Hello,

We run a plant where small parts travel between machines in magazines. People carry them today. We want a collaborative robot arm on a self-driving base to do it: drive to a bench, take a magazine, carry it and set it down elsewhere. We would take 120 a year.

A magazine is 260 × 80 × 122 mm and weighs up to 1.5 kg filled. It has no handle and must be held from outside. The robot should carry two. Benches are 900 to 1,100 mm high, with magazines up to 250 mm in from the edge. The base will stop roughly 10 mm off its mark, so the robot has to find the magazine itself.

We will also fit other tools. The arm must carry 14 kg including the tool, reach at least 950 mm from its shoulder, repeat within ±0.2 mm and end in an ISO 9409-1-50-4-M6 flange.

With the arm folded, the robot may be 1,200 mm long and 920 mm wide, and weigh 270 kg. It must drive at 1 m/s, and cross straight door sills 5 mm high. It has to stay on its wheels with the full load at full reach in any direction while standing, and in a hard stop with the arm folded.

One charge must last 5.5 hours; our duty averages 370 W. Our docks charge 51.2 V packs through contacts near the floor.

People work all round it. It must notice them on every side and have stop buttons, with safety functions to PL d. If the supply fails while the arm stands still, the tool flange may sink by 50 mm at most. The arm should be IP54, as there is dust and some splashing.

Regards,
Production Engineering

**Design reasoning**

**Load cases**

The worst case for the arm is 14 kg held straight out. Links of 536 and 458 mm and the folded-out wrist put the flange 1.15 m from the shoulder axis. The worst case for the base is the same pose, standing, or a hard stop with the arm folded.

**Design decisions**

1. **Where the arm stands.** Bolted straight to the 277 mm high base, the shoulder would sit at 442 mm, far under a bench. A cabinet lifts the deck to 972 mm and the shoulder to 1,137 mm, and houses the arm's control box. In the middle of the deck, the Ø204 foot would leave 346 − 102 = 244 mm of deck in front. A 260 mm magazine with its locating bars takes 300 mm, which is too long even with the tray's 40 mm overhang. So the arm stands 240 mm behind the middle, and the two magazines lie in front of it.

2. **An undercarriage that keeps its grip.** The base has two driven wheels and four casters. Six wheels fixed to one frame would hang the driven pair in the air when the casters stand on a sill. Sprung drive wheels would let the body sway as the arm moves. Instead each side has a rocking bogie with a drive wheel and the front caster.
   - A 5 mm sill under the drive wheels turns the bogies by 5/385 + 2.4/585 rad = 1.0°; the stops allow 2.3°.
   - The pivots lie 200 mm ahead of the wheels, so the centre of mass stays behind them with 14 kg held out forward.
   - Each wheel gets a 400 W gear motor: 30 N m × 12 rad/s = 360 W. At 690°/s a Ø200 wheel runs 1.2 m/s.

3. **Three joint sizes for six axes.** Each joint is a T-shaped module with its motor, strain wave reducer and crossed roller bearing on one axis. One size throughout would load the shoulder with heavy wrists; six sizes would multiply the parts.

| Joint | Needed, held out | Lasting / peak | Motor power at full speed, 70 % gear efficiency |
|---|---|---|---|
| Shoulder | 158 N m load + about 113 N m arm | 280 / 459 N m | 280 × 2.09 / 0.7 = 838 W of 850 W |
| Elbow | 84 + about 37 N m | 140 / 204 N m | 140 × 3.14 / 0.7 = 628 W of 650 W |
| Wrists | 21 + about 4 N m | 40 / 70 N m | 40 × 3.93 / 0.7 = 224 W of 250 W |

   The arm's share rests on estimated link masses. The base joint lifts nothing, but shares the shoulder's module.

4. **Holding still without power.** Friction brakes of this torque would lengthen every joint. A spring-driven pin dropping between four ratchet arms on the rotor is short. It catches within 90° of rotor travel, or 90/121 = 0.74° at the shoulder. This free travel of shoulder, elbow and wrists adds up to less than 30 mm at the flange. The ratchet sits on a friction ring, which slips at 4.5 × 121 = 545 N m at the shoulder, above the 459 N m peak, and so spares the gear if power fails at speed.

5. **Joining links without access from behind.** The face screws stand between two closed bodies. They are run into the open face first. The other face has keyholes that pass over the heads; a twist brings the slots under them, and a Ø3 pin stops it turning back. An open spanner gives the last turn, and a rubber band covers the screws.

6. **Links.** A one-piece link cannot be bored from end to end, so each is a drawn tube with two turned collars, bonded and pinned. The upper tube is Ø110 × 3. At its bored ends, 459 N m gives 459,000 / 22,200 = 21 MPa, and up to three times that, 63 MPa, beside the pin holes; the fatigue strength is about 97 MPa. The cast elbow piece sets the forearm 131 mm beside the upper arm; the tube radii add up to 95 mm, so they fold past each other.

7. **Position, leads and seals.** A 19-bit encoder reads the output itself, so gear wind-up in front of it is seen. One count is 1.15 m × 2π / 2¹⁹ = 0.014 mm at the flange. Power, bus and camera leads run through a tube on each axis; in the wrists they fill Ø8.7 of a Ø10 bore. Each cover squeezes a 2 mm O-ring to 1.5 mm.

8. **Taking a magazine.** A camera beside the flange corrects the base's error. Suction would need a flat lid and a pump. Two parallel jaws open to 93 mm, which leaves 6.6 mm a side. On an 80 mm magazine, 400 N at the crosshead gives 200 × 15.4 / 38.8 = 79 N a jaw. At a friction of 0.5 the rubber pads hold 79 N against 15 N of weight. Notches with sloping edges guide it into the tray.

9. **Energy and people.** A 51.2 V, 40 Ah lithium iron phosphate pack holds 2,048 Wh; at 370 W that is 5.5 hours. Two 275° laser scanners at opposite corners look out through a slot all round. Stop buttons are on the rear and on the hand control.

**How the pieces are made, at 120 robots a year**

- Joint housings and elbow piece: sand-cast A356. The quantity does not carry a die, and milling the blended port from solid wastes most of the block. They need machining stock and cored ports.
- Flanges, casings, shields, cable tubes, collars, foot: turned 6061-T6. In casings and shields, the seats that must share an axis are cut in one chucking.
- Rotor shafts: turned and ground C45. Ratchets: laser-cut, hardened C45.
- Joint covers, cover rings, camera covers: nylon powder printing in PA12, without tooling.
- Gripper and brackets: mostly milled 6061-T6; the crosshead is brass, to slide in aluminium.
- Base frame: mainly 4 mm S235 sheet, laser-cut, bent and welded. Bogie plates: 10 mm S355.
- Skirts and bands: 5052 sheet. Doors and panels: 1.2 mm DC01, folded to trays.
- Cabinet: slotted 6063-T6 profile, sawn and tapped.
- Nest bars: milled acetal. Seam bands: moulded nitrile rubber.
- Bought: reducers, motors, encoders, brake solenoids, actuator, wheel drives, casters, battery, scanners, controls.

**Assembly and service**

1. Build each motor in its casing, press on the ratchet with the shaft's nose on the anvil, and slide it into the housing.
2. Add reducer, output flange with cable tube, encoders, brake and board.
3. Join the links from base joint to tool, connect the leads, close the covers and fit the gripper. The rubber bands wait on the links.
4. Weld the frame; fit bogies, electrics, battery, skirts and top.
5. Bolt on the cabinet, then tray, foot and arm. Draw the rubber bands over the face screws last, and calibrate.

The battery slides out forward once the front skirt is off. The encoder hub is held by set screws, so a brake can be changed without breaking a bond.

**Check against the brief**

- Magazine grip: met, 79 N against 15 N. Two carried: met, the tray has two places.
- Benches: met when the robot stands side-on, with about 600 mm past its flank at 1,100 mm height. Head-on, only about 250 mm remains, less the gap to the bench. Whether every bench can be approached side-on must be asked of the buyer.
- Finding the magazine: to be tested.
- 14 kg: to be tested. Centred at the flange at full stretch, it takes 271 of 280 N m at the shoulder, on estimated link masses. A full load centred more than a few centimetres beyond the flange must be held closer in.
- Reach: met, 1,100 mm to the last joint's axis against 950 mm. Flange: met, four M6 on Ø50, Ø63 rim, Ø31.5 recess.
- ±0.2 mm: to be tested.
- Length and width: met, about 1,076 of 1,200 mm over the isolator knob and 830 of 920 mm from the folded arm's elbow to the screw heads.
- Mass: met. The estimate was 220 kg; the parts add up to 241 kg, or about 251 kg with the larger battery, of 270 kg.
- 1 m/s: met, 1.2 m/s. Sills: the wheels keep contact; climbing is to be tested. A bump under one side only is not levelled out.
- Stability: to be tested. Standing with 14 kg held out sideways, 271 N m pull against 241 × 9.81 × 0.255 = 603 N m. In a hard stop the body should tip at about 4.9 m/s²; the wheels should slip before that.
- 5.5 hours: only just met, with a new pack that is drained fully; there is no reserve for ageing, so an older pack misses it. The battery must grow to 60 Ah: 3,072 Wh × 0.8 = 2,458 Wh once it has aged to 80 %, a fifth above the 370 W × 5.5 h = 2,035 Wh needed. That adds about 10 kg and displaces the fuse block. At the same width and height the pack would be 1.5 × 315 = 473 mm long and run 38 mm into the wheel motors, so it must be denser, or split, with a new place for the second part. 51.2 V: met. Contacts near the floor: met, 24 mm up; their spacing must be matched to the docks.
- Noticing people on every side: met at shin height, where the scanners look out between 170 and 214 mm. What overhangs higher up is not seen. So the arm's speed and force must be limited until its touch cannot hurt anyone who leans in, and the base must drive only with the arm folded, both to PL d. Stop buttons: two, met only once the hand control has its rest.
- PL d: to be calculated for each safety function, then validated. IP54: to be tested.
- Sinking: to be tested. The brakes' free travel gives under 30 mm, and any slip of the friction rings adds to it. Without gear friction that would be about as much again, past 50 mm. The slip must be worked out with measured friction; if it is too long, the ratchets need more arms.

Other weak spots: the spanner's last turn is slow. The hand control hangs on a magnet alone, so its stop button should be pressed with the control in the hand. Before release, the side door needs a rigid rest that takes the push, so that the button also works where it hangs. The joint housings have sharp cored corners in their ports, which must be rounded. None of these changes is in the model yet: it still has the 40 Ah battery and the sharp corners, and lacks the hand control's rigid rest and the limits on the arm's speed and force and on driving.

design.py (build123d, millimetres) builds the pieces and their assembly, and ends with product, the parts list, where each made piece names the folder of its shop programs. Its other words: bodies: what moves as one, the first standing still; joins: how the copies of a body hold; joints: a tree, each at 0 in the pose drawn; stops: copies that meet at the end of a range; loops: pins that close a linkage; couples: gears, screws, belts and cables; rolls: how it runs on the floor; cables: drawn only; order: each copy with the way it comes from, and how far; show: about six seconds of the product at work; along: threaded on before the wire is fixed; yearly: how many are made in a year; spec: the ratings, loads, sizes and flows of such a product; drives: what moves each axis; tools: tool points with their payload; tolerances: datums, sizes and fits that matter, by piece. Part 1 of 5:

FILE: design.py
"""Mobile manipulator: a six-axis collaborative arm with camera and gripper, on a cabinet, on a differential-drive base.
Sizes are given with x forward, y to the left and z up; WORLD then turns the robot so that it faces -y."""
import functools
import math
from collections import defaultdict
from types import SimpleNamespace as Sizes

from build123d import *


# ---------------------------------------------------------------- threads and fits
PITCH = {2: 0.4, 3: 0.5, 4: 0.7, 5: 0.8, 6: 1.0, 8: 1.25, 10: 1.5, 12: 1.75}
TAP_DRILL = {2: 1.6, 3: 2.5, 4: 3.3, 5: 4.2, 6: 5.0, 8: 6.8, 10: 8.5}
CLEAR = {3: 3.4, 4: 4.5, 5: 5.5, 6: 6.6, 8: 9.0, 10: 11.0, 12: 13.0}
WASHERS = {3: (1.6, 3.5, 0.5), 5: (2.65, 5, 1)}  # ISO 7089: both radii and the thickness
EYE = {3: 7.4, 5: 10.4}  # a keyhole's eye passes a face screw's head and washer
LEAD_IN = 0.5  # chamfer on bores and spigots
SLIP = 0.02  # a side, off a spigot
BOND = 0.03  # a side, for adhesive
TIGHT = 0.005  # a side, on a bearing journal
RETAIN = 0.012  # a side, in a bearing seat that takes retaining compound
PIN_TIGHT, PIN_FREE = -0.02, 0.03  # on the reamed hole of a pin that must hold, or run

# ---------------------------------------------------------------- arm
ARM_X = -240
SHOULDER_Z, UPPER_ARM, FOREARM = 165, 536, 458
POSE = (78, -36, 127, 1, 90, 25)  # J1 to J6, from the arm standing straight up
TRAVEL = (270, 180, 163, 180, 180, 270)
SPEED = (120, 120, 180, 225, 225, 225)

# The rotor, brake and encoder parts: the large and the medium joint share one set
# guide: the cable tube's rear bearing (bore, outside, width, inner ring); seal: the rotor shaft's lip seal (bore, outside, width); clip: DIN 471 (groove, its width, ring's width)
# tooth: a ratchet arm's width at root and tip; relief: a bracket's room for the ratchet (radius, height); key_seat: the keyway's depth in the shaft
HEAVY = Sizes(name="Heavy", bearing="6805", journal=25, seat=37, width=7, inner_ring=28.8, shaft_bore=20.5, cam_fit=0.04, tube=19, tube_bore=15,
              guide_name="6803", guide=(17, 26, 5, 19.9), seal=(24, 32, 4), clip=(23.9, 1.3, 3), hub_at=2.5, hub=29, key_seat=1.2,
              ratchet_root=18.5, ratchet_tip=30.5, ratchet_t=3, tooth=(7, 4), pin_r=27.5, pin=6, stem=4, nose=10, solenoid=17, solenoid_h=13,
              code_r=17.5, code_t=3, post_r=37, post=26, bracket_r=45, bracket_h=11, relief=(33, 6), board_r=47, board_hole=20, lead_r=35.5, sleeve=(5.2, 7, 20),
              lead=3.4, phase_wire=2.3, wire_pitch=6, wire_hole=2.15, arch=19, lane=2.6,  # ETFE wires: 4 mm2 for 48 V, 1.5 mm2 for the phases
              terminals={"plus": (18, 23), "minus": (4, 30)}, tube_plug=(0, -21), port_plug=(22.5, -6))
LIGHT = Sizes(name="Light", bearing="6803", journal=17, seat=26, width=5, inner_ring=19.9, shaft_bore=14, cam_fit=0.025, tube=13, tube_bore=10,
              guide_name="6701", guide=(12, 18, 4, 13.8), seal=(16, 22, 3), clip=(16.2, 1.1, 2.3), hub_at=2, hub=20, key_seat=0.8,
              ratchet_root=13, ratchet_tip=21.5, ratchet_t=2, tooth=(5.5, 3), pin_r=19.5, pin=5, stem=3, nose=8, solenoid=13, solenoid_h=10,
              code_r=12, code_t=2.5, post_r=27.5, post=21, bracket_r=32, bracket_h=9, relief=(24, 5), board_r=33, board_hole=15, lead_r=25, sleeve=(3.6, 5, 16),
              lead=2.7, phase_wire=1.4, wire_pitch=4.8, wire_hole=1.55, arch=14.5, lane=2,  # ETFE wires: 2.5 mm2 for 48 V, 0.75 mm2 for the phases
              terminals={"plus": (13.5, 17), "minus": (1, 19.5)}, tube_plug=(0, -19), port_plug=(15.5, -7))

# Joint modules: z is the joint's axis, the output lies toward -z and the side port toward +x.
# seam and trim are slanted planes: (height on the axis, rise toward the port).
# twist: the angle from a keyhole's eye to its screw; key: the length of the face's key pin, and how deep it sits.
LARGE = Sizes(name="Large", kit=HEAVY, r=74.5, wall=4.5, front=83, face=101, top=100, port=80, port_r=73, seam=(50, 0.4), trim=(64, 0.28),
              rim=10, bolt=5, bolt_len=20, bolt_r=65, twist=8, key=(12, 4), pilot_r=57, neck_r=55, recess=4, band=12, collar_rim=6, collar_bolt=16, window=30,
              cover_angles=(45, 135, 225, 315), cover_post=95, edge=7, o_ring=146,
              gear_size=32, ratio=120, gear_r=69, gear_len=44, spline_r=41, gear_bolt=5, gear_bolt_len=60, gear_bolt_r=64.5,
              out_bolt=6, out_bolt_len=25, out_bolt_r=48.5, plate=5, ledge=20,
              stator_r=56.5, gap_r=33, stack=31, winding=5, casing_r=60, watts=850, rated=280, peak=459, slip=("Heavy", 4.5), grams=(1500, 1050, 300, 1350, 330))
MEDIUM = Sizes(name="Medium", kit=HEAVY, r=60, wall=4.5, front=62, face=79, top=78, port=67, port_r=59, seam=(31, 0.5), trim=(43, 0.36),
               rim=10, bolt=5, bolt_len=20, bolt_r=51, twist=10, key=(12, 4), pilot_r=44, neck_r=42, recess=4, band=12, collar_rim=6, collar_bolt=16, window=26,
               cover_angles=(45, 135, 225, 315), cover_post=65, edge=6, o_ring=118,
               gear_size=25, ratio=100, gear_r=55, gear_len=37, spline_r=31, gear_bolt=4, gear_bolt_len=50, gear_bolt_r=51,
               out_bolt=5, out_bolt_len=20, out_bolt_r=37, plate=4, ledge=17,
               stator_r=42.5, gap_r=25, stack=25, winding=4, casing_r=46, watts=650, rated=140, peak=204, slip=("Medium", 2.2), grams=(700, 480, 130, 630, 190))
SMALL = Sizes(name="Small", kit=LIGHT, r=45, wall=4, front=45, face=57, top=60, port=49, port_r=44, seam=(23, 0.5), trim=(32, 0.36),
              rim=6, bolt=3, bolt_len=14, bolt_r=37.5, twist=10, key=(8, 2.5), pilot_r=32, neck_r=30, recess=2, band=8, collar_rim=4, collar_bolt=12, window=20,
              cover_angles=(60, 180, 300), cover_post=50, edge=5, o_ring=88,
              gear_size=17, ratio=100, gear_r=40, gear_len=27, spline_r=21.5, gear_bolt=3, gear_bolt_len=35, gear_bolt_r=36.8,
              out_bolt=3, out_bolt_len=16, out_bolt_r=26.5, plate=3, ledge=12,
              stator_r=30, gap_r=17.5, stack=15, winding=3, casing_r=32.7, watts=250, rated=40, peak=70, slip=("Light", 1), grams=(270, 180, 50, 210, 60))
# Each motor gives its joint's rated torque at full speed through a gear of 70 % efficiency; each brake slips at 1.1 to 1.45 times its joint's peak torque.
# The forearm's root is as wide as a wrist's face, but has the elbow's screws
ROOT = Sizes(name="Root", port_r=SMALL.port_r, bolt=5, bolt_r=36, twist=14, key=(12, 4), pilot_r=30, neck_r=29, band=12, collar_rim=6, collar_bolt=16, thread=11)
FACE_BOLTS, FACE_START = 8, 22.5
KEY_PIN, KEY_DEPTH, KEY_ANGLE, KEY_BAY = 3, 4, 7, 10  # the dowel that clocks and locks each joint face, and the bay in which pliers reach it
SPIGOT, BAND_T, BAND_ROOM, COVER_WALL, COVER_NOTCH, CAST_RADIUS = 2, 2, 0.8, 2.5, 7.6, 2.5
LIP, LIP_T, LIP_ROOM = 2, 1.2, 0.3  # a cover's lip stands in the housing's rear bore
SHIELD_SPIGOT, SHIELD_FIT, HEAD_H = 3.5, 0.005, 7
LANES = {"plus": (1, 1), "minus": (-1, 1), "camera": (1, -1), "bus": (-1, -1)}  # the leads lie in a square in the hollow shafts
BUS_LEAD, CAMERA_LEAD, COUPLER = 2.5, 3, (14, 7, 4.4)
CORD, GLAND, GLAND_W = 2, 1.5, 2.6  # the covers' O-rings are squeezed by a quarter
COVER_SEAT_T, COVER_GAP = 5, 2.5  # a cover's seats stay clear of their standoffs, with a foam washer between
BOARD_T, BRAKE_STROKE, NOSE_PITCH, LEAD_PLUG_IN, LEAD_HOLE = 1.6, 3.2, 1, 4.6, 7
POST_ANGLES, SOLENOID_ANGLE, HEAD_ANGLE, LEAD_ANGLE, HEAD_SCREW = (30, 150, 270), 210, 90, 330, 7.5
BRACKET_HALF, BRACKET_SCREW, BRACKET_DOWEL = 39, 31, 16  # angles from a bracket's middle
HEAD_PEG, HEAD_PEG_Y = 2, 4  # the read head's two locating pins
BRIDGE_ROWS, THERMAL_PAD = (5.8, -5.9, -13.6), (5.6, 18, 3)  # high switches, low switches and shunts, outward from the motor's wires, with a pad on each row
SHUNT_STEP = 0.5  # the shunts stand higher than the switches, so their pad lies lower; each pad is squeezed by about a third
WAVE_KEY = (2, 6)  # DIN 6885 A 2 x 2 x 6
HUB_SCREW, HUB_SCREW_Z, HUB_SCREW_ANGLES = (2, 3), 1.8, (150, 210)  # the encoder hub's set screws
LOCK_RING_T, LOCK_RING_PITCH = 2, 0.5

for m in (LARGE, MEDIUM, SMALL):  # heights along the axis, from the output up
    m.gear_front = -m.front + m.gear_bolt + 1
    m.gear_back = -m.front + m.gear_len
    m.wave = -m.front + 6
    m.wave_key = m.wave + m.gear_len / 6
    m.shoulder = m.gear_back + 2 * m.plate
    m.front_bearing = m.gear_back + m.plate + 1 - m.kit.width
    m.stack_z = m.gear_back + m.plate + 2 + m.winding
    m.rear_bearing = m.stack_z + m.stack + m.winding + 2
    m.casing_top = m.rear_bearing + m.kit.width + 2.5
    m.ratchet_z = m.casing_top + 1.5
    m.bracket_top = m.casing_top + m.kit.bracket_h
    m.clip_z = m.ratchet_z + m.kit.ratchet_t
    m.hub_z = m.clip_z + m.kit.hub_at
    m.shaft_top = m.hub_z + 3.5
    m.guide_z = m.shaft_top + 0.5
    m.output_code = m.guide_z + m.kit.guide[2] + 0.5
    m.motor_code = m.output_code - 1 - m.kit.code_t
    m.lock_ring = m.output_code + m.kit.code_t
    m.tube_top = m.lock_ring + LOCK_RING_T + 0.4
    m.board_z = m.casing_top + m.kit.post
    m.seal_z = -m.front + 3 - m.kit.seal[2]
    m.ledge_z = m.shoulder + m.ledge
    m.cover_r = m.r - m.wall - 4.5
    m.cover_seat = m.ledge_z + m.cover_post + COVER_GAP
    m.thread = m.bolt_len - m.rim + 1.5

FOOT_R, FOOT_H, FOOT_BOLT_R, FOOT_PAD, FOOT_POCKET = 102, SHOULDER_Z - LARGE.face, 86, 12, 22
FOOT_FLAT, FOOT_SOCKET, FOOT_SOCKET_Z = 78, 20, 30
UPPER_TUBE, UPPER_WALL, FORE_TUBE, FORE_WALL, LAP = 110, 3, 80, 2.5, 25
TUBE_SKIM, TUBE_BOND = 0.5, 0.075  # a side: bored out of each end of a tube, and left for the adhesive
LAP_PIN, LAP_PIN_ANGLES = (4, 6), (60, 180, 300)  # flush pins back each bond
FLARE_LEN, MEDIUM_COLLAR, ROOT_COLLAR, SMALL_COLLAR = 124, 30, 30, 24
NECK_FILLET = 1.5  # in both corners of a collar's neck, under the seam band
UPPER_LEN = UPPER_ARM - LARGE.port - MEDIUM.port
ELBOW_OUT, ELBOW_IN, ELBOW_FULL = 64, 52, 0.9  # a fullness of 0.71 would bend it in an ellipse
FORE_LEN = FOREARM - ELBOW_OUT - SMALL.port
UPPER_TUBE_LEN, FORE_TUBE_LEN = UPPER_LEN - FLARE_LEN - MEDIUM_COLLAR, FORE_LEN - ROOT_COLLAR - SMALL_COLLAR

# End module and camera: z points toward the tool, x toward the camera
END_R, END_BORE, END_NECK, END_LEN, RING_H, END_SCREW_R, END_FLAT = 45, 34.5, 41.5, 45, 5, 38, 42
FLANGE_T, FLANGE_PILOT, FLANGE_PIN = 5, 3, (-END_SCREW_R, 0)  # the tool flange's pilot and dowel
TOOL_FACE, TOOL_RIM, TOOL_RECESS, TOOL_PCD, TOOL_PIN = 56, 63, 31.5, 50, 6  # ISO 9409-1-50-4-M6
END_POST_R, END_POST, END_BOARD_R, FLANGE_BACK = 26, 6, 33, END_LEN - 4
END_CORD, END_GLAND, END_GLAND_W = 1.5, 1.15, 1.9
END_POST_ANGLES, SOCKET_ANGLES, SOCKET_Z = (90, 200, 340), (90, 135, 270), 15
SOCKET_PLUGS = ((17, 90), (24, 225), (24, 270))  # radius and angle on the end board
END_PLUGS = {"plus": (-6, 7), "minus": (-6, -6), "bus": (5, -6), "light": (16, 8), "buttons": (15.5, -5)}
TERMINAL_HOLE = {"plus": 3.2, "minus": 4.3}  # under the M3 and the M4 screw terminal, so that the lugs cannot be swapped

CAMERA_X, CAMERA_H, CAMERA_W, CAMERA_R, CAMERA_BACK, CAMERA_SEAM, CAMERA_END = 75, 58, 66, 20, -4, 46, 110
CAMERA_SEAT, CAMERA_FOOT, CAMERA_SHELF_T, CAMERA_ROOM, HOOD_FLOOR = 13, (10, 32), 5, 0.3, 3  # the camera's bracket, and the room that its covers leave it
CAMERA_Z = CAMERA_SEAM + CAMERA_SHELF_T / 2
CAMERA_SCREWS, CAMERA_DOWELS = ((-11, 18), (11, 18), (0, 35)), ((-11, 34), (11, 34))  # y and z on the seat
CAMERA_LEAD_Z, CAMERA_LEAD_HOLE, BUTTON_Z, BUTTON_Y = 19.5, 8, (11, 30), CAMERA_W / 2 + 0.5
BUTTON_BAND, FLUTE_R, FLUTE_DEPTH, FLUTE_START = 22, 10, 2.5, 58  # the raised band that carries the buttons, and the flutes along the hood

HOOD_SCREWS, LIGHT_SCREWS = [(x, y) for x in (-17, 17) for y in (-21, 21)], ((21.5, 0), (0, 25.5), (-21.5, 0), (0, -25.5))
SENSOR, SENSOR_SCREWS, SENSOR_PEGS, LIGHT_LEAD_Y, LIGHT_LEAD_HOLE = 29, ((-10, -10), (-10, 10), (11, 0)), ((10, -10), (10, 10)), 20, 6

# Gripper: z points away from the flange, the jaws close along x
COUPLING_D, COUPLING_H, COUPLING_SINK = 72, 20, 8
TONGUE, TONGUE_NIP = (56, 16, 16), 0.02  # the body's halves clamp the tongue
GRIP_W, GRIP_T, GRIP_END, LINK_T, LINK_ROOM = 78, 40, 155, 12, 12.4
CRANK_PIVOT, GUIDE_PIVOT, LINK_LEN, LINK_W, LINK_PIN = (28, 128), (12, 147), 55, 10, 4
LEVER, LEVER_ANGLE, NOSE = 16, -120, 8
JAW_ANGLE, JAW_RANGE = 48, (0, 56)  # the jaws open to 93 mm
CHEEK_T, JAW_T, JAW_SCREWS, JAW_FACE, JAW_LEN, JAW_W = 3, 10, (13, 22), 11, 82, 56
PAD, PAD_T = (52, 34), 1.5  # a rubber pad on each jaw
GRIP_SCREWS = ((-20, 28), (20, 28), (-30, 100), (30, 100))
ACTUATOR, ACTUATOR_Z, GRIP_LEAD, GRIP_LEAD_Z, GRIP_LEAD_WAY = (26, 22, 56), 44, 4.5, 70, (7, 6)
SLIDE_W, SLIDE_T, SLIDE_ENDS, SLIDE_PLAY, SLIDEWAY_END = 10, 18, (-16, 12.5), 0.03, 151.5  # the crosshead runs in a groove of each half

# ---------------------------------------------------------------- base
BASE_L, BASE_W, BASE_R, SKIN = 1040, 820, 55, 2
SKIRT_Z, SLOT_Z, BAND_Z, TOP_Z, TOP_T = 30, 170, 214, 271, 6
SEAM_TOP, SEAM_BOTTOM, SEAM = 190, 150, 2
SKIRT_SCREW_Z, END_SCREW_Y, SIDE_SCREW_X = 57, 268, (120, 182)
NOTCH_X, NOTCH_DEPTH, BAND_LIP = (212, 305), 26, 24
END_BAND_SCREWS, SIDE_BAND_SCREWS = ((505, -240), (505, 240), (300, -395), (365, 395)), ((-140, 395), (150, 395))
PLATE, FLOOR_Z, WALL_Y, CORE_X, CORE_Y, FACET, CORE_Z = 4, 36, 194, 440, 335, 62, 166
TOP_SCREWS = [(x, y) for x in (-400, -130, 130, 400) for y in (-168, 168)]
WHEEL_D, WHEEL_W, TRACK, TYRE_T, TYRE_BAND, WHEEL_BOLT_R = 200, 50, 580, 18, 3, 22
BOGIE_Y, BOGIE_T, PIVOT_X, PIVOT_D, BOSS_D, BUSH_D, BOSS_LEN = 236, 10, 200, 25, 44, 32, 64  # the pivots lie so far forward that the frame stays level in a hard stop
AXLE_POST = (50, 15)
STOP_AT, STOP_BAR, STOP_HOLE, DRIVE_D, DRIVE_BOLT_R = (100, 105), (25, 64), 33, 80, 47
CASTER_X, CASTER_Y, CASTER_H, CASTER_D, TRAIL = 385, 290, 130, 100, 35
SCANNER_AT, SCANNER_SCREW_R = (460, -350), 28
OUTLET_X, CONTACT_X, CONTACT_Y, CONTACT_NOTCH = -405, -487, 181, (62, 8)
OUTLET_Z, OUTLET_REACH = 20, 30  # the feed leaves sideways, under the rear door's swing
# Openings in the end skirts: (y, z) and sizes
HEADLAMPS, HEADLAMP = ((-105, 150), (105, 150)), (92, 24)
DEPTH_CAMERA_AT, DEPTH_CAMERA = (0, 102), (100, 40)
SONARS, SONAR_D = [(y, 66) for y in (-101, -66, 66, 101)], 12
TAIL_LAMPS, TAIL_LAMP = ((-212, 149), (212, 149), (-200, 120), (200, 120)), (78, 15)
STOP_BUTTON_AT, ISOLATOR_AT, CONTROL_HOLE = (100, 114), (-107, 113), 22.5  # IEC 60947-5-1
BUTTONS, BUTTON_HOLE = ((32, 134), (-5, 134), (-42, 134), (-14, 89)), 16.2
# Bought units on the floor: middle (x, y), case (length, width, height); each has an ear at both ends
UNITS = {"Base computer": ([(-175, 0)], (170, 130, 60)), "Wheel driver": ([(-150, -112), (-150, 112)], (120, 60, 76)),
         "Safety controller": ([(-352, 0)], (100, 90, 100)), "Contactor": ([(-352, -105)], (70, 56, 70)), "Converter": ([(-340, 105)], (124, 70, 40)),
         "Power distributor": ([(-263, -112)], (30, 70, 44)), "Fuse block": ([(100, 0)], (30, 76, 44))}
EAR, EAR_T = 18, 4
BATTERY, BATTERY_X, HATCH_Y = (315, 326, 110), 465, 166  # it slides out to the front, through the bulkhead
BATTERY_HANDLE, BATTERY_GRIP = (116, 50, 7), (110, 30, 20)
BATTERY_SCREWS, FUSE_AT, FUSE = [(s * 178, z) for s in (-1, 1) for z in (62, 128)], (-128, 84), 24
BULKHEAD_LEADS, BEAM_LEADS, BULKHEAD_HOLE, BEAM_HOLE, CONTACT_HOLE = ((-232, 240), (232, 240), (0, 225)), ((-250, 235), (250, 235)), 24, 16, 10

# ---------------------------------------------------------------- cabinet
MOUNT_L, MOUNT_W, MOUNT_WAIST, MOUNT_EAR, MOUNT_Z, MOUNT_T, MOUNT_BOLT = 740, 720, 550, 190, 296, 20, (290, 312)
MOUNT_WINDOW = (480, 300)
CAB_L, CAB_W, CAB_Z, POST_TOP, DECK_T = 700, 500, MOUNT_Z + MOUNT_T, 957, 15
DECK_Z = POST_TOP + DECK_T
CELL, SLOT, SLOT_LIP, SLOT_ROOM, SLOT_DEPTH, CORE_HOLE, CELL_EDGE = 40, 8.2, 4.5, 16, 12.2, 6.8, 2  # 40 mm profile with 8 mm slots
CAP_T, CAP_ROOM = 3, 0.8  # the corner covers end short of the caps
POST_X, POST_Y = CAB_L / 2 - CELL, CAB_W / 2 - CELL
SIDE_SPAN, END_SPAN = CAB_L - 4 * CELL, CAB_W - 4 * CELL
RAIL_Z = (POST_TOP - CELL / 2, POST_TOP - 2.5 * CELL, POST_TOP - 3.5 * CELL)
PANEL_T, PANEL_DEPTH, PANEL_GAP, PIVOT_IN, PIVOT_EDGE = 1.2, 15, 3, 7, 8
SIDE_OPENING, FRONT_OPENING, REAR_OPENING = (z - CELL / 2 - CAB_Z for z in RAIL_Z[::-1])
LATCH, SIDE_LATCH, REAR_LATCH = (43, 105), (205, 242), (105, 299)  # across and up, from the middle of the opening's lower edge
CUP_LAP = 7.6  # by so much a latch or pull is larger than its opening
VENT, SIDE_VENT, LEFT_VENT = (7, 18, 9, 105), (10, 157), (-107, 157)  # slots, pitch, width, height
PULL, PULL_AT, LEAD_NOTCH = (100, 42), (-12, 399), (228, 40, 44)
PANEL_SLOT_AT, PANEL_SLOT, DOOR_SCREWS = (205, 448), (36, 5), [(s * 46, 500) for s in (-1, 1)]
FEEDS, FEED_CLAMP, FEED_Z, FEED_SCREW = ((9, -6), (4.5, 6)), (40, 14, 24), 17, 15  # the leads from the base (diameter, place across the notch) and their clamp
FEED_CLAMP_AT = (-LEAD_NOTCH[0], 215, CAB_Z)


GUARD_Y, GUARD_H, GUARD_T = 190, 52, 2
DECK_SCREWS = [(x, s * (POST_Y + CELL / 2)) for s in (-1, 1) for x in (-220, 0, 220)] + [(s * (POST_X + CELL / 2), y) for s in (-1, 1) for y in (-120, 120)]
ARM_LEAD_X, STICK_LEAD_AT = -60, (-30, -150)
TRAY_X, TRAY_W, TRAY_T, TRAY_SCREWS = (20, 386), 340, 12, [(x, y) for x in (55, 300) for y in (-148, 148)]
NEST_X, NEST, NEST_SCREW_Y = (99, 371), (28, 340, 18), 150
BOX, BOX_R, BOX_Y = (260, 80, 122), 5, (-70, 70)  # two places, of which the right one is taken
NEST_PLAY, NEST_R, NEST_LEAD_IN = 0.3, 4.5, 3.5  # a notch in each bar takes a magazine's end
SHELF, SHELF_T, CONTROL_BOX = (530, 380), 6, (400, 200, 330)
SHELF_SCREWS = [(x, y) for x in (-250, 250) for y in (-172, 172)]
CONTROL_BOX_Y, DIN_RAIL_Y, BREAKER, BREAKER_X = -70, 120, (36, 84, 72), 40  # both of the breaker's terminal faces have room for the leads' bends
FAN, FAN_T, FAN_PITCH, FAN_WIRE = 140, 25, 124.5, 1.6  # the 140 mm fan frame and its guard
FAN_STUDS = [(LEFT_VENT[0] + x * FAN_PITCH / 2, LEFT_VENT[1] + z * FAN_PITCH / 2) for x in (-1, 1) for z in (-1, 1)]
STICK_AT, STICK_COLLAR = (-170, 752), 6


# ---------------------------------------------------------------- modelling helpers
UP = (Align.CENTER, Align.CENTER, Align.MIN)
DOWN = (Align.CENTER, Align.CENTER, Align.MAX)
CUT = Mode.SUBTRACT


def polar(r, angle):
    return r * math.cos(math.radians(angle)), r * math.sin(math.radians(angle))


def outline(points, plane=Plane.XY):
    """A closed sketch through corners (u, v) or (u, v, radius)."""
    ends = []
    for before, corner, after in zip([points[-1], *points], points, [*points[1:], points[0]]):
        here = Vector(corner[:2])
        if len(corner) == 2 or not corner[2]:
            ends.append((here, None, here))
            continue
        a, b = (Vector(before[:2]) - here).normalized(), (Vector(after[:2]) - here).normalized()
        half = math.radians(a.get_angle(b)) / 2
        reach = corner[2] / math.tan(half)
        ends.append((here + a * reach, here + (a + b).normalized() * corner[2] * (1 / math.sin(half) - 1), here + b * reach))
    with BuildSketch(plane) as sketch:
        with BuildLine():
            for (start, middle, end), following in zip(ends, [*ends[1:], ends[0]]):
                if middle is not None:
                    ThreePointArc(start, middle, end)
                if (following[0] - end).length > 1e-6:
                    Line(end, following[0])
        make_face()
    return sketch.sketch


def chamfered(points):
    """Corners (r, z) or (r, z, chamfer), with the chamfers drawn out."""
    out = []
    for before, corner, after in zip([points[-1], *points], points, [*points[1:], points[0]]):
        here = Vector(corner[:2])
        out += [tuple(here + (Vector(p[:2]) - here).normalized() * corner[2])[:2] for p in (before, after)] if len(corner) == 3 else [corner]
    return out


def turned(*points, mode=Mode.ADD):
    """Revolves the half section (r, z, chamfer) about Z."""
    return revolve(outline(chamfered(list(points)), Plane.XZ), Axis.Z, mode=mode)


def strip(points, t, radius, plane=Plane.XY):
    """The section of a bent sheet: it lies left of the line through points; a corner (u, v, r) has an inner radius of its own."""
    line = [Vector(p[:2]) for p in points]
    ways = [(b - a).normalized() for a, b in zip(line, line[1:])]
    right, left = [], []
    for p, here, a, b in zip(points, line, [ways[0], *ways], [*ways, ways[-1]]):
        mitre = Vector(-a.Y - b.Y, a.X + b.X) * (t / (1 + a.dot(b)))
        r, turn = p[2] if len(p) == 3 else radius, a.cross(b).Z
        outer, inner = (r + t, r) if turn > 1e-9 else (r, r + t) if turn < -1e-9 else (0, 0)
        right.append((here.X, here.Y, outer))
        left.append((here.X + mitre.X, here.Y + mitre.Y, inner))
    return outline(right + left[::-1], plane)


def hole(d, depth):
    Cylinder(d / 2, depth, align=DOWN, mode=CUT)


def tapped(d, depth):
    """A blind thread, with the tap drill's room under it."""
    hole(d, depth)
    hole(TAP_DRILL[d], depth + 2 * PITCH[d])


def countersunk(d, depth):
    """For ISO 10642."""
    hole(CLEAR[d], depth)
    Cone(CLEAR[d] / 2, 1.12 * d, 1.12 * d - CLEAR[d] / 2, align=DOWN, mode=CUT)


def circle_of(r, z=0, angles=tuple(FACE_START + 360 / FACE_BOLTS * k for k in range(FACE_BOLTS))):
    return [Location((*polar(r, a), z)) for a in angles]


def facing(origin, z_dir, x_dir=None):
    """A place on a face that looks along z_dir."""
    return Plane(origin, x_dir=x_dir or ((1, 0, 0) if not z_dir[0] else (0, 1, 0)), z_dir=z_dir).location


def radial(r, angle, z):
    return facing((*polar(r, angle), z), (*polar(1, angle), 0), (0, 0, 1))


FLIP = Rot(180, 0, 0)
CORNERS = (45, 135, 225, 315)


# ---------------------------------------------------------------- joint modules
def port_of(m):
    return facing((m.port, 0, 0), (1, 0, 0))


def slanted(line, lift=0):
    height, rise = line
    return Plane((0, 0, height + lift), x_dir=(1, 0, rise), z_dir=(-rise, 0, 1))


def joint_face(m, place):
    """Pilot bore, tapped holes and key pin's hole, in a face that takes a flange of the size m."""
    with Locations(place):
        hole(2 * m.pilot_r, SPIGOT + 1)
        Cone(m.pilot_r - 1, m.pilot_r + LEAD_IN, 1 + LEAD_IN, align=DOWN, mode=CUT)
        with Locations(circle_of(m.bolt_r)):
            tapped(m.bolt, m.thread)
        with Locations(polar(m.bolt_r, KEY_ANGLE)):
            hole(KEY_PIN, KEY_DEPTH + 1)


def keyholes(m):
    """The eyes pass over the screws that stand in the other face; once both faces are seated, a twist brings the slots under the heads."""
    with BuildSketch() as sketch:
        with PolarLocations(0, FACE_BOLTS, FACE_START):
            SlotArc(Edge.make_circle(m.bolt_r, start_angle=0, end_angle=m.twist), CLEAR[m.bolt])
        with PolarLocations(m.bolt_r, FACE_BOLTS, FACE_START + m.twist):
            Circle(EYE[m.bolt] / 2)
    return sketch.sketch


def key_way(m, width):
    """The way from outside to a face's key pin."""
    with BuildSketch() as sketch, Locations(polar(m.bolt_r + 5, KEY_ANGLE)):
        SlotCenterToCenter(10, width, rotation=KEY_ANGLE)
    return sketch.sketch


def port_blend(m, extra=0, steps=48):
    """The side port's neck, which flows out of the barrel."""
    def ring(points):
        return Wire([Edge.make_spline(points, periodic=True, parameters=list(range(steps + 1)))])

    def point(turn, t):
        c, s = math.cos(turn), math.sin(turn)
        full = (abs(c) ** 2.4 + abs(s) ** 2.4) ** (-1 / 2.4)
        y = 0.994 * c * full
        foot = Vector((m.r - 0.5) * math.sqrt(1 - y * y), (m.r - 0.5) * y, (m.port_r + m.port - m.r) * s * full)
        crease = Vector(math.sqrt(m.r**2 - (m.port_r * c) ** 2), m.port_r * c, m.port_r * s)
        return foot * (1 - t) ** 2 + crease * 2 * t * (1 - t) + Vector(m.port, crease.Y, crease.Z) * t * t

    turns = [2 * math.pi * k / steps for k in range(steps)]
    rings = [ring([point(a, k / 6) for a in turns]) for k in range(7)]
    root = ring([Vector(0, 0.5 * m.port_r * math.cos(a), 0.9 * m.port_r * math.sin(a)) for a in turns])
    tip = ring([point(a, 1) + Vector(extra, 0, 0) for a in turns])
    stock = Shell.make_loft([rings[-1], tip], ruled=True).faces() if extra else []
    return Solid(Shell([*Shell.make_loft(rings).faces(), *Shell.make_loft([root, rings[0]], ruled=True).faces(), *stock, Face(root), Face(tip)])).fix()


def housing_skin(m, extra=0):
    """Barrel and port as cast; extra is stock on its three faces."""
    with BuildPart() as skin:
        with Locations((0, 0, -m.front - extra)):
            Cylinder(m.r, 3 * m.top, rotation=(0, 0, 180), align=UP)
        add(port_blend(m, extra))
        split(bisect_by=Plane.XY.offset(-m.front - extra), keep=Keep.TOP)
        split(bisect_by=slanted(m.seam, extra), keep=Keep.BOTTOM)
    return skin.part


def port_pocket(m, stock=0):
    """What the core leaves between the port's ring and the barrel."""
    with BuildPart() as pocket:
        with Locations(port_of(m) * Pos(0, 0, stock)):
            Cylinder(m.pilot_r - 1.5, m.port + stock, align=DOWN)
        Cylinder(m.r, 4 * m.top, rotation=(0, 0, 180), mode=CUT)
    return pocket.part


def port_window(m, extra=0):  # for the cables
    with BuildPart() as window:
        with BuildSketch(Plane(port_of(m))):
            SlotArc(Edge.make_line((0, 4), (0, m.pilot_r - 4 - m.window / 2)), m.window)
        extrude(amount=m.casing_r - 4 - extra - m.port)
    return window.part


def housing(m):
    ledge, room = m.ledge_z, m.r - m.wall
    with BuildPart() as part:
        add(housing_skin(m))
        revolve(outline([(0, -m.front), (m.gear_r + LEAD_IN, -m.front), (m.gear_r, -m.front + LEAD_IN), (m.gear_r, m.shoulder), (m.casing_r + 0.3, m.shoulder),
                         (m.casing_r + 0.3, ledge), (room, ledge), (room, m.top), (0, m.top)], Plane.XZ.rotated((0, 0, 180))), Axis.Z, mode=CUT)  # gear seat, ledge and rear room
        add(port_pocket(m), mode=CUT)
        joint_face(m, port_of(m))
        with Locations(port_of(m)), Locations(circle_of(m.bolt_r)[1:3]):
            hole(TAP_DRILL[m.bolt], m.thread + 8)  # the two upper holes open into the rear room
        add(port_window(m), mode=CUT)
        with Locations([p * FLIP for p in circle_of(m.gear_bolt_r, m.shoulder)]):
            tapped(m.gear_bolt, m.gear_front + m.gear_bolt_len - m.shoulder + 1.5)
        with Locations(circle_of(m.cover_r, ledge, m.cover_angles)):
            tapped(3, 7)  # for the cover's standoffs
    return part.part


def cover(m):
    """Its rim is bevelled, and each screw lies in a notch of the bevel."""
    def dome(wall):
        r, top, bevel = m.r - wall, m.top - wall, m.edge - 0.6 * wall
        return outline([(0, 0), (r, 0), (r, m.top - 3 * m.edge, 60), (r - 1, top - bevel, 3), (r - 1 - bevel, top, 3), (0, top)], Plane.XZ)

    floor, screws = m.cover_seat + COVER_SEAT_T, [Rot(0, 0, angle) * Pos(m.cover_r + 10, 0) for angle in m.cover_angles]
    with BuildPart() as room:
        revolve(dome(COVER_WALL), Axis.Z)
        with BuildSketch(Plane.XY.offset(m.cover_seat)), Locations(screws):
            SlotCenterToCenter(20, COVER_NOTCH + 4)
        extrude(amount=m.top, mode=CUT)  # the seats take the screws' pull into the wall
    with BuildPart() as part:
        revolve(dome(0), Axis.Z)
        add(room.part, mode=CUT)
        with BuildSketch(Plane.XY.offset(floor)), Locations(screws):
            SlotCenterToCenter(20, COVER_NOTCH)
        extrude(amount=m.top, mode=CUT)
        with Locations(circle_of(m.cover_r, floor, m.cover_angles)):
            hole(CLEAR[3], COVER_SEAT_T)
        split(bisect_by=slanted(m.trim), keep=Keep.TOP)
    return part.part


def seal_seat(m):
    """The O-ring's place on the housing's slanted face, and the half axes of its middle line."""
    r = m.r - (m.wall + 0.5) / 2
    return slanted(m.seam).location * Pos(m.seam[1] * GLAND / 2, 0), (r * math.hypot(1, m.seam[1]), r)


def cover_lip(m):
    """Locates the cover in the housing's bore; it leaves room for the standoffs and for the leads at the port."""
    outer = m.r - m.wall - LIP_ROOM
    with BuildPart() as lip:
        turned((outer - LIP_T, -20), (outer, -20), (outer, m.top), (outer - LIP_T, m.top))
        split(bisect_by=slanted(m.seam, -LIP), keep=Keep.TOP)
        split(bisect_by=slanted(m.seam, LIP), keep=Keep.BOTTOM)
        for angle, width in ((0, m.window), *((a, 8) for a in m.cover_angles)):
            with Locations(Rot(0, 0, angle) * Pos(outer, 0)):
                Box(16, width, 3 * m.top, mode=CUT)
    return lip.part


def cover_ring(m):
    """The housing's slanted face is the cover's only stop, so the groove's depth alone sets the O-ring's squeeze."""
    seat, axes = seal_seat(m)
    with BuildPart() as part:
        turned((m.r - m.wall - 0.5, -20), (m.r, -20), (m.r, m.top), (m.r - m.wall - 0.5, m.top))
        split(bisect_by=slanted(m.seam), keep=Keep.TOP)
        split(bisect_by=slanted(m.trim), keep=Keep.BOTTOM)
        with BuildSketch(Plane(seat)):
            Ellipse(*(v + GLAND_W / 2 for v in axes))
            Ellipse(*(v - GLAND_W / 2 for v in axes), mode=CUT)
        extrude(amount=GLAND, mode=CUT)  # O-ring groove
        add(cover_lip(m))
    return part.part


def cover_seal(m):
    """Lies on the housing's slanted face, which is its z = 0."""
    a, b = seal_seat(m)[1]
    with BuildPart() as part:
        with BuildLine(Plane.XY.offset(GLAND / 2)) as path:
            EllipticalCenterArc((0, 0), a, b, start_angle=0, arc_size=360)
        with BuildSketch(Plane((a, 0, GLAND / 2), z_dir=(0, 1, 0))):
            Circle(CORD / 2)
        sweep(path=path.line)
    return part.part


def seam_band(m):
    """Stretched over a flange's rim; it hides the face screws."""
    with BuildPart() as part:
        inner, outer = m.port_r - BAND_T - 0.1, m.port_r + 0.2
        revolve(outline([(inner, 0), (outer, 0, 0.6), (outer, m.band, 0.6), (inner, m.band)], Plane.XZ), Axis.Z)
    return part.part


def output_flange(m):
    face, step, gear = -m.face, -m.front - 0.5 - m.band, -m.front
    pilot, spline, seat = m.pilot_r - SLIP, m.spline_r + 0.3 - SLIP, m.port_r - BAND_T
    pocket, relief = m.kit.seal[1] / 2, m.kit.seal[0] / 2 + 1
    with BuildPart() as part:
        turned((m.kit.tube / 2, face + m.recess, 0.3), (m.pilot_r - 2.2, face + m.recess), (m.pilot_r - 2.2, face - SPIGOT), (pilot, face - SPIGOT, LEAD_IN), (pilot, face),
               (m.port_r, face, 0.3), (m.port_r, step), (seat, step), (seat, face + m.rim, 0.3), (m.neck_r, face + m.rim), (m.neck_r, gear, 0.3),
               (spline, gear), (spline, gear + 3, LEAD_IN),
               (pocket, gear + 3, LEAD_IN), (pocket, m.seal_z), (relief, m.seal_z), (relief, m.seal_z - 1), (m.kit.tube / 2, m.seal_z - 1, 0.3))  # the lip seal's pocket
        extrude(Pos(0, 0, face) * keyholes(m), m.rim, mode=CUT)
        extrude(Pos(0, 0, step) * key_way(m, KEY_BAY), m.rim, mode=CUT)
        with Locations(circle_of(m.out_bolt_r, gear)):
            hole(CLEAR[m.out_bolt], m.face - m.front)
        with Locations((*polar(m.bolt_r, KEY_ANGLE), step)):
            hole(KEY_PIN + 0.1, m.rim)
    return part.part


def cable_tube(m):  # it turns with the output; its rear end runs in a bearing, and is threaded for the lock ring that clamps the output's encoder ring
    k, foot = m.kit, -m.face + m.recess
    r, seat = k.tube / 2 - BOND, k.guide[0] / 2 - TIGHT
    with BuildPart() as part:
        turned((k.tube_bore / 2, foot - 1.5, 1), (r + 2, foot - 1.5, 0.3), (r + 2, foot), (r, foot), (r, m.guide_z), (seat, m.guide_z),
               (seat, m.tube_top, 0.3), (k.tube_bore / 2, m.tube_top, 0.4))
    return part.part


def end_shield(m):  # its spigot centres it in the motor casing's bore
    k, low, high = m.kit, m.gear_back, m.gear_back + m.plate
    boss, lip, floor = k.seat / 2 + 3, k.seat / 2 - 2.5, m.front_bearing - 1
    spigot, top = m.stator_r - SHIELD_FIT, high + SHIELD_SPIGOT
    with BuildPart() as part:
        turned((lip, floor - 1.5, 0.3), (boss, floor - 1.5, LEAD_IN), (boss, low), (m.gear_r - 0.05, low, LEAD_IN), (m.gear_r - 0.05, high, LEAD_IN),
               (spigot, high), (spigot, top, 0.3), (m.stator_r - 1.7, top, 0.2), (m.stator_r - 1.7, high + 1), (k.seat / 2, high + 1, LEAD_IN), (k.seat / 2, floor), (lip, floor))
        with Locations(circle_of(m.gear_bolt_r, high)):
            hole(CLEAR[m.gear_bolt], m.plate)
    return part.part


def beside(angle, *middles):
    return [middle + s * angle for middle in middles for s in (-1, 1)]


def bracket_angles(k):
    """The brake's bracket, the read head's, and under a heavy board the heat spreader."""
    return (SOLENOID_ANGLE, HEAD_ANGLE, LEAD_ANGLE) if k is HEAVY else (SOLENOID_ANGLE, HEAD_ANGLE)


def motor_casing(m):
    k, low, stop = m.kit, m.gear_back + m.plate, m.stack_z + m.stack
    seat, roof = k.seat / 2 + RETAIN, m.rear_bearing + k.width
    with BuildPart() as part:
        turned((m.stator_r, low, LEAD_IN), (m.gear_r - SLIP, low, LEAD_IN), (m.gear_r - SLIP, m.shoulder, LEAD_IN), (m.casing_r, m.shoulder), (m.casing_r, m.casing_top, 1),
               (k.seat / 2 - 1.5, m.casing_top, 0.3), (k.seat / 2 - 1.5, roof), (seat, roof), (seat, m.rear_bearing, LEAD_IN),
               (m.stator_r - 0.7, m.rear_bearing), (m.stator_r - 0.7, stop), (m.stator_r, stop))
        with Locations(circle_of(m.gear_bolt_r, m.shoulder)):
            hole(CLEAR[m.gear_bolt], m.plate)
        with Locations(circle_of(k.post_r, m.casing_top, [*POST_ANGLES, *beside(BRACKET_SCREW, *bracket_angles(k))])):
            hole(3, m.casing_top - m.rear_bearing)
        with Locations(circle_of(k.post_r, m.casing_top, beside(BRACKET_DOWEL, SOLENOID_ANGLE, HEAD_ANGLE))):
            hole(KEY_PIN, KEY_DEPTH + 1)
        with Locations(circle_of(k.lead_r, m.casing_top, [LEAD_ANGLE])):
            hole(k.sleeve[1], m.casing_top - m.rear_bearing)
    return part.part


def wave_key_seat(m):
    return radial(m.kit.journal / 2 - 0.25 - m.kit.key_seat, 90, m.wave_key)


def rotor_shaft(m):  # its nose runs in the lip seal, which keeps the gear's grease out of the hollow shaft
    k = m.kit
    journal, end, body, bore = k.journal / 2 + TIGHT, k.journal / 2 - 0.25, k.inner_ring / 2 - 0.2, k.shaft_bore / 2
    low, wave_top, nose, cam = m.front_bearing + k.width, m.wave + m.gear_len / 3, k.seal[0] / 2, end + k.cam_fit / 2
    groove, groove_top = k.clip[0] / 2, m.clip_z + k.clip[1]  # DIN 471
    with BuildPart() as part:
        turned((bore, m.seal_z, 0.2), (nose, m.seal_z, LEAD_IN), (nose, m.wave - 1), (cam, m.wave), (cam, wave_top), (journal, wave_top), (journal, low), (body, low), (body, low + 1),
               (body + 2, low + 1), (body + 2, m.stack_z), (body, m.stack_z), (body, m.rear_bearing, 0.3), (journal, m.rear_bearing),
               (journal, m.clip_z), (groove, m.clip_z), (groove, groove_top), (journal, groove_top), (journal, m.hub_z),
               (end, m.hub_z), (end, m.shaft_top, 0.2), (bore, m.shaft_top, 0.2))
        with BuildSketch(Plane(wave_key_seat(m))):
            SlotOverall(*WAVE_KEY[::-1])
        extrude(amount=WAVE_KEY[0], mode=CUT)  # a key backs the wave generator's press fit
    return part.part


def ratchet_spacer(k):  # it stands on the rear bearing's inner ring, and the ratchet lies between it and a circlip
    bore, foot, height = k.journal / 2 + BOND, k.inner_ring / 2 - 0.2, 3.75
    with BuildPart() as part:
        turned((bore, 0, 0.2), (foot, 0), (foot, 1), (foot + 1.3, 1, 0.2), (foot + 1.3, height, 0.2), (bore, height, 0.2))
    return part.part


def encoder_hub(m):  # on the rotor shaft's end: the motor's encoder ring outside, the cable tube's bearing inside
    k, height = m.kit, m.motor_code + m.kit.code_t - m.hub_z
    bore, seat, r, step = k.journal / 2 - 0.25 + RETAIN, k.guide[1] / 2 + RETAIN, k.hub / 2 - RETAIN, m.shaft_top - m.hub_z
    with BuildPart() as part:
        turned((bore, 0, 0.1), (r + 1, 0, 0.3), (r + 1, m.motor_code - m.hub_z), (r, m.motor_code - m.hub_z), (r, height, 0.2), (seat, height, 0.3), (seat, step), (bore, step))
        with Locations([radial(r + 1, angle, HUB_SCREW_Z) for angle in HUB_SCREW_ANGLES]):
            hole(HUB_SCREW[0], 5)
    return part.part


def ratchet(k):  # four tapered arms on a slim ring strike the pin with little energy; then it slips on its friction ring
    root, tip = (width / 2 for width in k.tooth)
    arm = outline([(k.ratchet_root - 2, -root), (k.ratchet_tip, -tip, 1), (k.ratchet_tip, tip, 1), (k.ratchet_root - 2, root)])
    with BuildPart() as part:
        with BuildSketch():
            Circle(k.ratchet_root)
            with PolarLocations(0, 4, 75):
                add(arm)
            fillet([v for v in vertices() if abs(math.hypot(v.X, v.Y) - k.ratchet_root) < 0.01 and abs(v.Y) > 0.01], 2.5)
            Circle(k.journal / 2 + 0.75, mode=CUT)
        extrude(amount=k.ratchet_t)
    return part.part


def head_screws(k):
    return [Pos(k.code_r + 6, y) for y in (-HEAD_SCREW, HEAD_SCREW)]


def head_pegs(k):
    return [Pos(k.code_r + 3, y) for y in (-HEAD_PEG_Y, HEAD_PEG_Y)]


def sector(k):
    with BuildSketch() as sketch:
        Circle(k.bracket_r)
        Circle(k.code_r + 1, mode=CUT)
        Polygon((0, 0), *(polar(2 * k.bracket_r, angle) for angle in beside(BRACKET_HALF, 0)), align=None, mode=Mode.INTERSECT)
        fillet([v for v in vertices() if abs(v.Y) > 1], 1)
    return sketch.sketch


def bracket_blank(k):
    """It stands on the motor's casing, on the +x side, and reaches in over the ratchet."""
    with BuildPart() as part:
        extrude(sector(k), k.bracket_h)
        Cylinder(*k.relief, rotation=(0, 0, 180), align=UP, mode=CUT)
        with Locations(circle_of(k.post_r, k.bracket_h, beside(BRACKET_SCREW, 0))):
            hole(CLEAR[3], k.bracket_h)
    return part.part


def bracket(k):  # each joint has one for its brake and another for its read head, both dowelled, so that the brake's blow never reaches the head
    with BuildPart() as part:
        add(bracket_blank(k))
        with Locations((0, 0, k.bracket_h)):
            with Locations(circle_of(k.post_r, 0, beside(BRACKET_DOWEL, 0))):
                hole(KEY_PIN + PIN_FREE, k.bracket_h)
            with Locations(head_screws(k)):
                hole(3, k.bracket_h)
            with Locations(head_pegs(k)):
                hole(HEAD_PEG, k.bracket_h)
            with Locations((k.pin_r, 0)):
                hole(k.nose, k.bracket_h)
    return part.part


def make_heat_spreader():  # it leads the power stage's heat into the motor's casing, and so into the housing
    k, (wide, long, thick) = HEAVY, THERMAL_PAD
    with BuildPart() as part:
        add(bracket_blank(k))
        with BuildSketch(Plane.XY.offset(k.bracket_h)):
            add(sector(k))
            Rectangle(2 * k.board_r, long, mode=Mode.INTERSECT)
            with Locations((k.lead_r, 0)):
                Rectangle(wide, long, mode=CUT)  # the motor's wires fan out here
        extrude(amount=k.post - k.bracket_h - thick)
        with Locations((0, 0, k.post - thick)):
            Box(2 * k.lead_r + sum(BRIDGE_ROWS[1:]), 2 * long, SHUNT_STEP, align=DOWN, mode=CUT)
        with Locations((k.lead_r, 0, k.post)):
            hole(k.sleeve[1] + 0.5, k.post)
    return part.part


def drive_board(k):
    with BuildPart() as part:
        with BuildSketch():
            Circle(k.board_r)
            Circle(k.board_hole / 2, mode=CUT)
            with Locations(circle_of(k.post_r, 0, POST_ANGLES)):
                Circle(1.6, mode=CUT)
            with Locations(polar(k.pin_r, SOLENOID_ANGLE)):
                Circle(2.5, mode=CUT)  # the brake pin's knob passes
            with Locations(Rot(0, 0, LEAD_ANGLE) * Pos(k.lead_r, 0)), GridLocations(0, k.wire_pitch, 1, 3):
                Circle(k.wire_hole / 2, mode=CUT)  # the motor's wires
            for pole, place in k.terminals.items():
                with Locations(place):
                    Circle(TERMINAL_HOLE[pole] / 2, mode=CUT)
        extrude(amount=BOARD_T)
    return part.part

# Bought parts of a joint
def gear_ring(m):
    """Flexspline, with the crossed roller bearing's outer ring."""
    with BuildPart() as part:
        turned((m.neck_r + 1.3, m.gear_front), (m.gear_r - SLIP, m.gear_front, LEAD_IN), (m.gear_r - SLIP, m.gear_back, LEAD_IN), (m.spline_r - 0.6, m.gear_back),
               (m.spline_r - 0.6, m.wave), (m.spline_r, m.wave), (m.spline_r, m.gear_back - 1), (m.neck_r + 1.3, m.gear_back - 1))
        with Locations(circle_of(m.gear_bolt_r, m.gear_back)):
            hole(CLEAR[m.gear_bolt], m.gear_len)
    return part.part


def gear_output(m):
    """Circular spline, with the crossed roller bearing's inner ring."""
    with BuildPart() as part:
        turned((m.spline_r + 0.3, -m.front, LEAD_IN), (m.neck_r + 1.2, -m.front, LEAD_IN), (m.neck_r + 1.2, m.gear_back - 1.2), (m.spline_r + 0.3, m.gear_back - 1.2))
        with Locations([p * FLIP for p in circle_of(m.out_bolt_r, -m.front)]):
            hole(m.out_bolt, 2.5 * m.out_bolt)
    return part.part


def wave_generator(m):
    bore, top = m.kit.journal / 2 - 0.25, m.wave + m.gear_len / 3
    with BuildPart() as part:
        turned((bore, m.wave), (bore + 3, m.wave), (bore + 3, m.wave + 2), (m.spline_r - 6, m.wave + 2), (m.spline_r - 6, m.wave), (m.spline_r - 0.7, m.wave, 0.3),
               (m.spline_r - 0.7, top - 2, 0.3), (bore + 3, top - 2), (bore + 3, top), (bore, top, 0.1))
        with Locations(wave_key_seat(m)):
            Box(m.gear_len, WAVE_KEY[0] + SLIP, WAVE_KEY[0] + 0.2, align=UP, mode=CUT)
    return part.part


def make_wave_key():  # DIN 6885 A
    with BuildPart() as part:
        with BuildSketch():
            SlotOverall(*WAVE_KEY[::-1])
        extrude(amount=WAVE_KEY[0])
    return part.part


def stator(m):
    low, high, r = m.stack_z, m.stack_z + m.stack, m.stator_r - BOND
    with BuildPart() as part:
        turned((m.gap_r + 0.25, low), (m.gap_r + 1.5, low), (m.gap_r + 1.5, low - m.winding, 1), (r - 2, low - m.winding, 1), (r - 2, low), (r, low), (r, high, 0.3),
               (r - 2, high), (r - 2, high + m.winding, 1), (m.gap_r + 1.5, high + m.winding, 1), (m.gap_r + 1.5, high), (m.gap_r + 0.25, high))
    return part.part


def ring(inner, outer, height, edge=0.3):
    """A plain ring between two radii, standing on z = 0."""
    with BuildPart() as part:
        turned((inner, 0, edge), (outer, 0, edge), (outer, height, edge), (inner, height, edge))
    return part.part


def rotor(m):
    return ring(m.kit.inner_ring / 2 - 0.2 + BOND, m.gap_r - 0.25, m.stack)


def inner_race(k):
    return ring(k.journal / 2, k.inner_ring / 2, k.width)


def outer_race(k):
    return ring(k.inner_ring / 2 + 0.05, k.seat / 2, k.width)


def bearing_spring(k):
    return ring(k.seat / 2 - 2.5, k.seat / 2 - 0.3, 1, 0.1)


def guide_race(k, outer):
    bore, outside, width, inner_ring = k.guide
    return ring(inner_ring / 2 + 0.05, outside / 2, width, 0.2) if outer else ring(bore / 2, inner_ring / 2, width, 0.2)


def shaft_seal(k):
    """Its lip looks toward the gear."""
    bore, outside, width = k.seal
    lip, r = bore / 2 - 0.1, outside / 2 + 0.1
    with BuildPart() as part:
        turned((lip + 0.6, 0), (r, 0, 0.4), (r, width, 0.2), (r - 1, width), (r - 1, 1), (lip + 1.2, 1), (lip + 1.2, width - 0.3), (lip + 0.4, width - 0.3), (lip, width - 1))
    return part.part


def friction_ring(k):
    return ring(k.journal / 2 - 0.005, k.journal / 2 + 0.76, k.ratchet_t, 0.1)


def circlip(k):  # DIN 471
    groove, width, wide = k.clip
    with BuildPart() as part:
        with BuildSketch():
            Circle(groove / 2 + wide)
            with Locations((groove / 2 + wide / 2 + 0.6, 0)):
                RectangleRounded(wide + 1.2, 9, 1)
            Circle(groove / 2, mode=CUT)
            with Locations((groove / 2 + wide / 2 + 0.6, 0)):
                Rectangle(3 * wide, 1.5, mode=CUT)
                with Locations((0, -2.5), (0, 2.5)):
                    Circle(0.85, mode=CUT)
        extrude(amount=width - 0.1)
    return part.part


def motor_code_ring(k):
    return ring(k.hub / 2, k.code_r, k.code_t, 0.1)


def output_code_ring(k):
    """Its hub holds the bearing's inner ring against the tube's shoulder."""
    bore, hub = k.guide[0] / 2 + 0.01, k.guide[3] / 2 - 0.1
    with BuildPart() as part:
        turned((bore, -0.5, 0.1), (hub, -0.5), (hub, 0), (k.code_r, 0, 0.1), (k.code_r, k.code_t, 0.1), (bore, k.code_t, 0.1))
    return part.part


def lock_ring(k):
    """With it off, the encoder ring lifts away and the output flange draws out with its tube."""
    bore = k.guide[0] / 2
    with BuildPart() as part:
        add(ring(bore, bore + 2.5, LOCK_RING_T, 0.1))
        with PolarLocations(bore + 2.5, 4):
            Box(2, 2, LOCK_RING_T, align=UP, mode=CUT)
    return part.part


def make_thermal_pad():
    with BuildPart() as part:
        Box(*THERMAL_PAD, align=UP)
    return part.part


def lead_sleeve(k):
    """It stands on z = 0, and takes the motor's wires past the ratchet."""
    return ring(k.sleeve[0] / 2, k.sleeve[1] / 2 - BOND, k.sleeve[2])


def lead_bush(k):
    """Grips the four leads in the drive board's centre, so that their twist stays off the terminals and they run clear of the turning tube; its head lies on z = 0."""
    tight = k.board_hole / 2 + 0.15
    with BuildPart() as part:
        turned((0, -2.5), (tight, -2.5, 0.5), (tight, 0), (tight + 0.8, 0), (tight + 0.8, 1.5, 0.3), (0, 1.5))
        for line, (x, y) in LANES.items():
            with Locations((x * k.lane, y * k.lane, 1.5)):
                hole(lead_size(k, line), 5)
    return part.part


def lead_size(k, line):
    return {"bus": BUS_LEAD, "camera": CAMERA_LEAD}.get(line, k.lead)


def make_coupler():
    """The camera lead's plug and socket, along x."""
    with BuildPart() as part:
        with BuildSketch(Plane.YZ):
            RectangleRounded(*COUPLER[1:], 1.5)
            Circle(CAMERA_LEAD / 2, mode=CUT)
        extrude(amount=COUPLER[0] / 2, both=True)
    return part.part


def grommet(bore, d, length):
    """For a hole of d; its head lies on z = 0."""
    tight, head = d / 2 + 0.15, d - bore / 2
    with BuildPart() as part:
        turned((bore / 2, -length), (tight, -length, 0.4), (tight, 0), (head, 0), (head, 1, 0.3), (bore / 2, 1, 0.3))
    return part.part


def encoder_head(k):
    with BuildPart() as part:
        with Locations((k.code_r + 5.5, 0)):
            Box(10, 22, HEAD_H, align=UP)
            Box(10, 8, HEAD_H + 2, align=UP)
        with Locations(head_pegs(k)):
            Cylinder(HEAD_PEG / 2 - RETAIN, 3, align=DOWN)
        with Locations([p * Pos(0, 0, HEAD_H) for p in head_screws(k)]):
            hole(CLEAR[3], HEAD_H)
    return part.part


def solenoid(k):
    nose, bore, neck, roof = k.relief[1] - k.bracket_h, k.pin / 2 + 0.05, k.stem / 2 + 0.05, k.solenoid_h - 2
    with BuildPart() as part:
        turned((bore, nose), (k.nose / 2, nose), (k.nose / 2, 0), (k.solenoid / 2, 0), (k.solenoid / 2, k.solenoid_h, 0.5), (neck, k.solenoid_h), (neck, roof),
               (k.pin / 2 + 1.5, roof), (k.pin / 2 + 1.5, roof - 3 - BRAKE_STROKE), (bore, roof - 3 - BRAKE_STROKE))
    return part.part


def brake_pin(k):
    """The solenoid's plunger, held up by the coil. Without power a spring drops it between the ratchet's teeth, and it is lifted by its knob."""
    tip, r, top = k.ratchet_t + 2.2 - k.bracket_h, k.pin / 2, k.post - k.bracket_h + 12
    with BuildPart() as part:
        turned((0, tip), (r, tip, 0.4), (r, k.solenoid_h - 5), (r + 1.4, k.solenoid_h - 5), (r + 1.4, k.solenoid_h - 2), (k.stem / 2, k.solenoid_h - 2),
               (k.stem / 2, top - 2.5), (2.3, top - 2.5), (2.3, top, 0.4), (0, top))
    return part.part


# ---------------------------------------------------------------- foot and links
def make_foot():
    m = LARGE
    with BuildPart() as part:
        turned((FOOT_R - 30, 0, LEAD_IN), (FOOT_R, 0, LEAD_IN), (FOOT_R, 5), (m.r, FOOT_H - 6), (m.r, FOOT_H, LEAD_IN), (m.pilot_r, FOOT_H), (m.pilot_r, FOOT_H - 18), (FOOT_R - 30, 4))
        joint_face(m, Pos(0, 0, FOOT_H))
        with BuildSketch(Plane.XY.offset(FOOT_PAD)):
            with PolarLocations(FOOT_BOLT_R + 15, 4, 45):
                SlotCenterToCenter(30, FOOT_POCKET)
            with Locations((FOOT_FLAT + 20, 0)):
                RectangleRounded(40, 52, 9)
        extrude(amount=FOOT_H, mode=CUT)
        with Locations(circle_of(FOOT_BOLT_R, FOOT_PAD, CORNERS)):
            hole(CLEAR[10], FOOT_PAD)
        with Locations([p * FLIP for p in circle_of(FOOT_BOLT_R, 0, (90, 270))]):
            hole(6.1, 9)
        with Locations(radial(FOOT_FLAT, 0, FOOT_SOCKET_Z)):
            hole(FOOT_SOCKET, 30)  # M20 x 1.5
    return part.part


def lap_radius(tube, wall):
    return tube / 2 - wall + TUBE_SKIM


def lap_pins(tube, z):
    return [radial(tube / 2, angle, z) for angle in LAP_PIN_ANGLES]


def collar(m, length, tube, wall):
    """A tube's end: rim for the face screws, neck for the spanner, flare, and a spigot that is bonded and pinned in the tube."""
    pilot, seat, start, r = m.pilot_r - SLIP, m.port_r - BAND_T, m.band + BAND_ROOM, tube / 2
    spigot = lap_radius(tube, wall) - TUBE_BOND
    bore = min(m.neck_r - 4, spigot - 3)
    inside = [(spigot - 3, length + LAP, LEAD_IN), *([(spigot - 3, start + 5), (bore, start + 5, LEAD_IN)] if spigot - 3 > bore + 1 else [])]
    points = chamfered([(bore, -SPIGOT, LEAD_IN), (pilot, -SPIGOT, LEAD_IN), (pilot, 0), (seat, 0, 0.3), (seat, m.collar_rim), (m.neck_r, m.collar_rim), (m.neck_r, start),
                        (m.port_r, start), (r, length), (spigot, length), (spigot, length + LAP, 1), *inside])
    flare, drop = points.index((r, length)), m.port_r - r
    with BuildPart() as part:
        with BuildSketch(Plane.XZ) as half:
            with BuildLine():
                Polyline(points[flare:] + points[:flare])
                RadiusArc((m.port_r, start), (r, length), round(((length - start) ** 2 + drop**2) / (2 * drop) + 1))
            make_face()
            fillet([half.vertices().sort_by_distance((m.neck_r, z))[0] for z in (m.collar_rim, start)], NECK_FILLET)
        revolve(axis=Axis.Z)
        extrude(keyholes(m), m.collar_rim, mode=CUT)
        extrude(key_way(m, KEY_PIN + 0.1), m.collar_rim, mode=CUT)
        with Locations(lap_pins(tube, length + LAP / 2)):
            hole(LAP_PIN[0], 2 * LAP_PIN[1])
    return part.part


def make_shoulder_collar():  # no boring bar reaches through a whole link, so each is a tube with two collars
    return collar(LARGE, FLARE_LEN, UPPER_TUBE, UPPER_WALL)


def make_elbow_collar():
    return collar(MEDIUM, MEDIUM_COLLAR, UPPER_TUBE, UPPER_WALL)


def make_root_collar():
    return collar(ROOT, ROOT_COLLAR, FORE_TUBE, FORE_WALL)


def make_root_seam_band():
    return seam_band(ROOT)


def make_forearm_collar():
    return collar(SMALL, SMALL_COLLAR, FORE_TUBE, FORE_WALL)


def tube(d, wall, length, far_turn=0):
    """Both ends are bored for the collars' spigots; far_turn: how far the second collar is turned from the first."""
    r, bore, seat = d / 2, d / 2 - wall, lap_radius(d, wall)
    with BuildPart() as part:
        turned((seat, 0, LEAD_IN), (r, 0), (r, length), (seat, length, LEAD_IN), (seat, length - LAP - 1), (bore, length - LAP - 2), (bore, LAP + 2), (seat, LAP + 1))
        with Locations(lap_pins(d, LAP / 2) + [Rot(0, 0, far_turn) * p for p in lap_pins(d, length - LAP / 2)]):
            hole(*LAP_PIN)
    return part.part


def make_upper_arm_tube():
    return tube(UPPER_TUBE, UPPER_WALL, UPPER_TUBE_LEN, 180)


def make_forearm_tube():
    return tube(FORE_TUBE, FORE_WALL, FORE_TUBE_LEN)


ELBOW_PORT = facing((ELBOW_OUT, 0, -ELBOW_IN), (1, 0, 0))
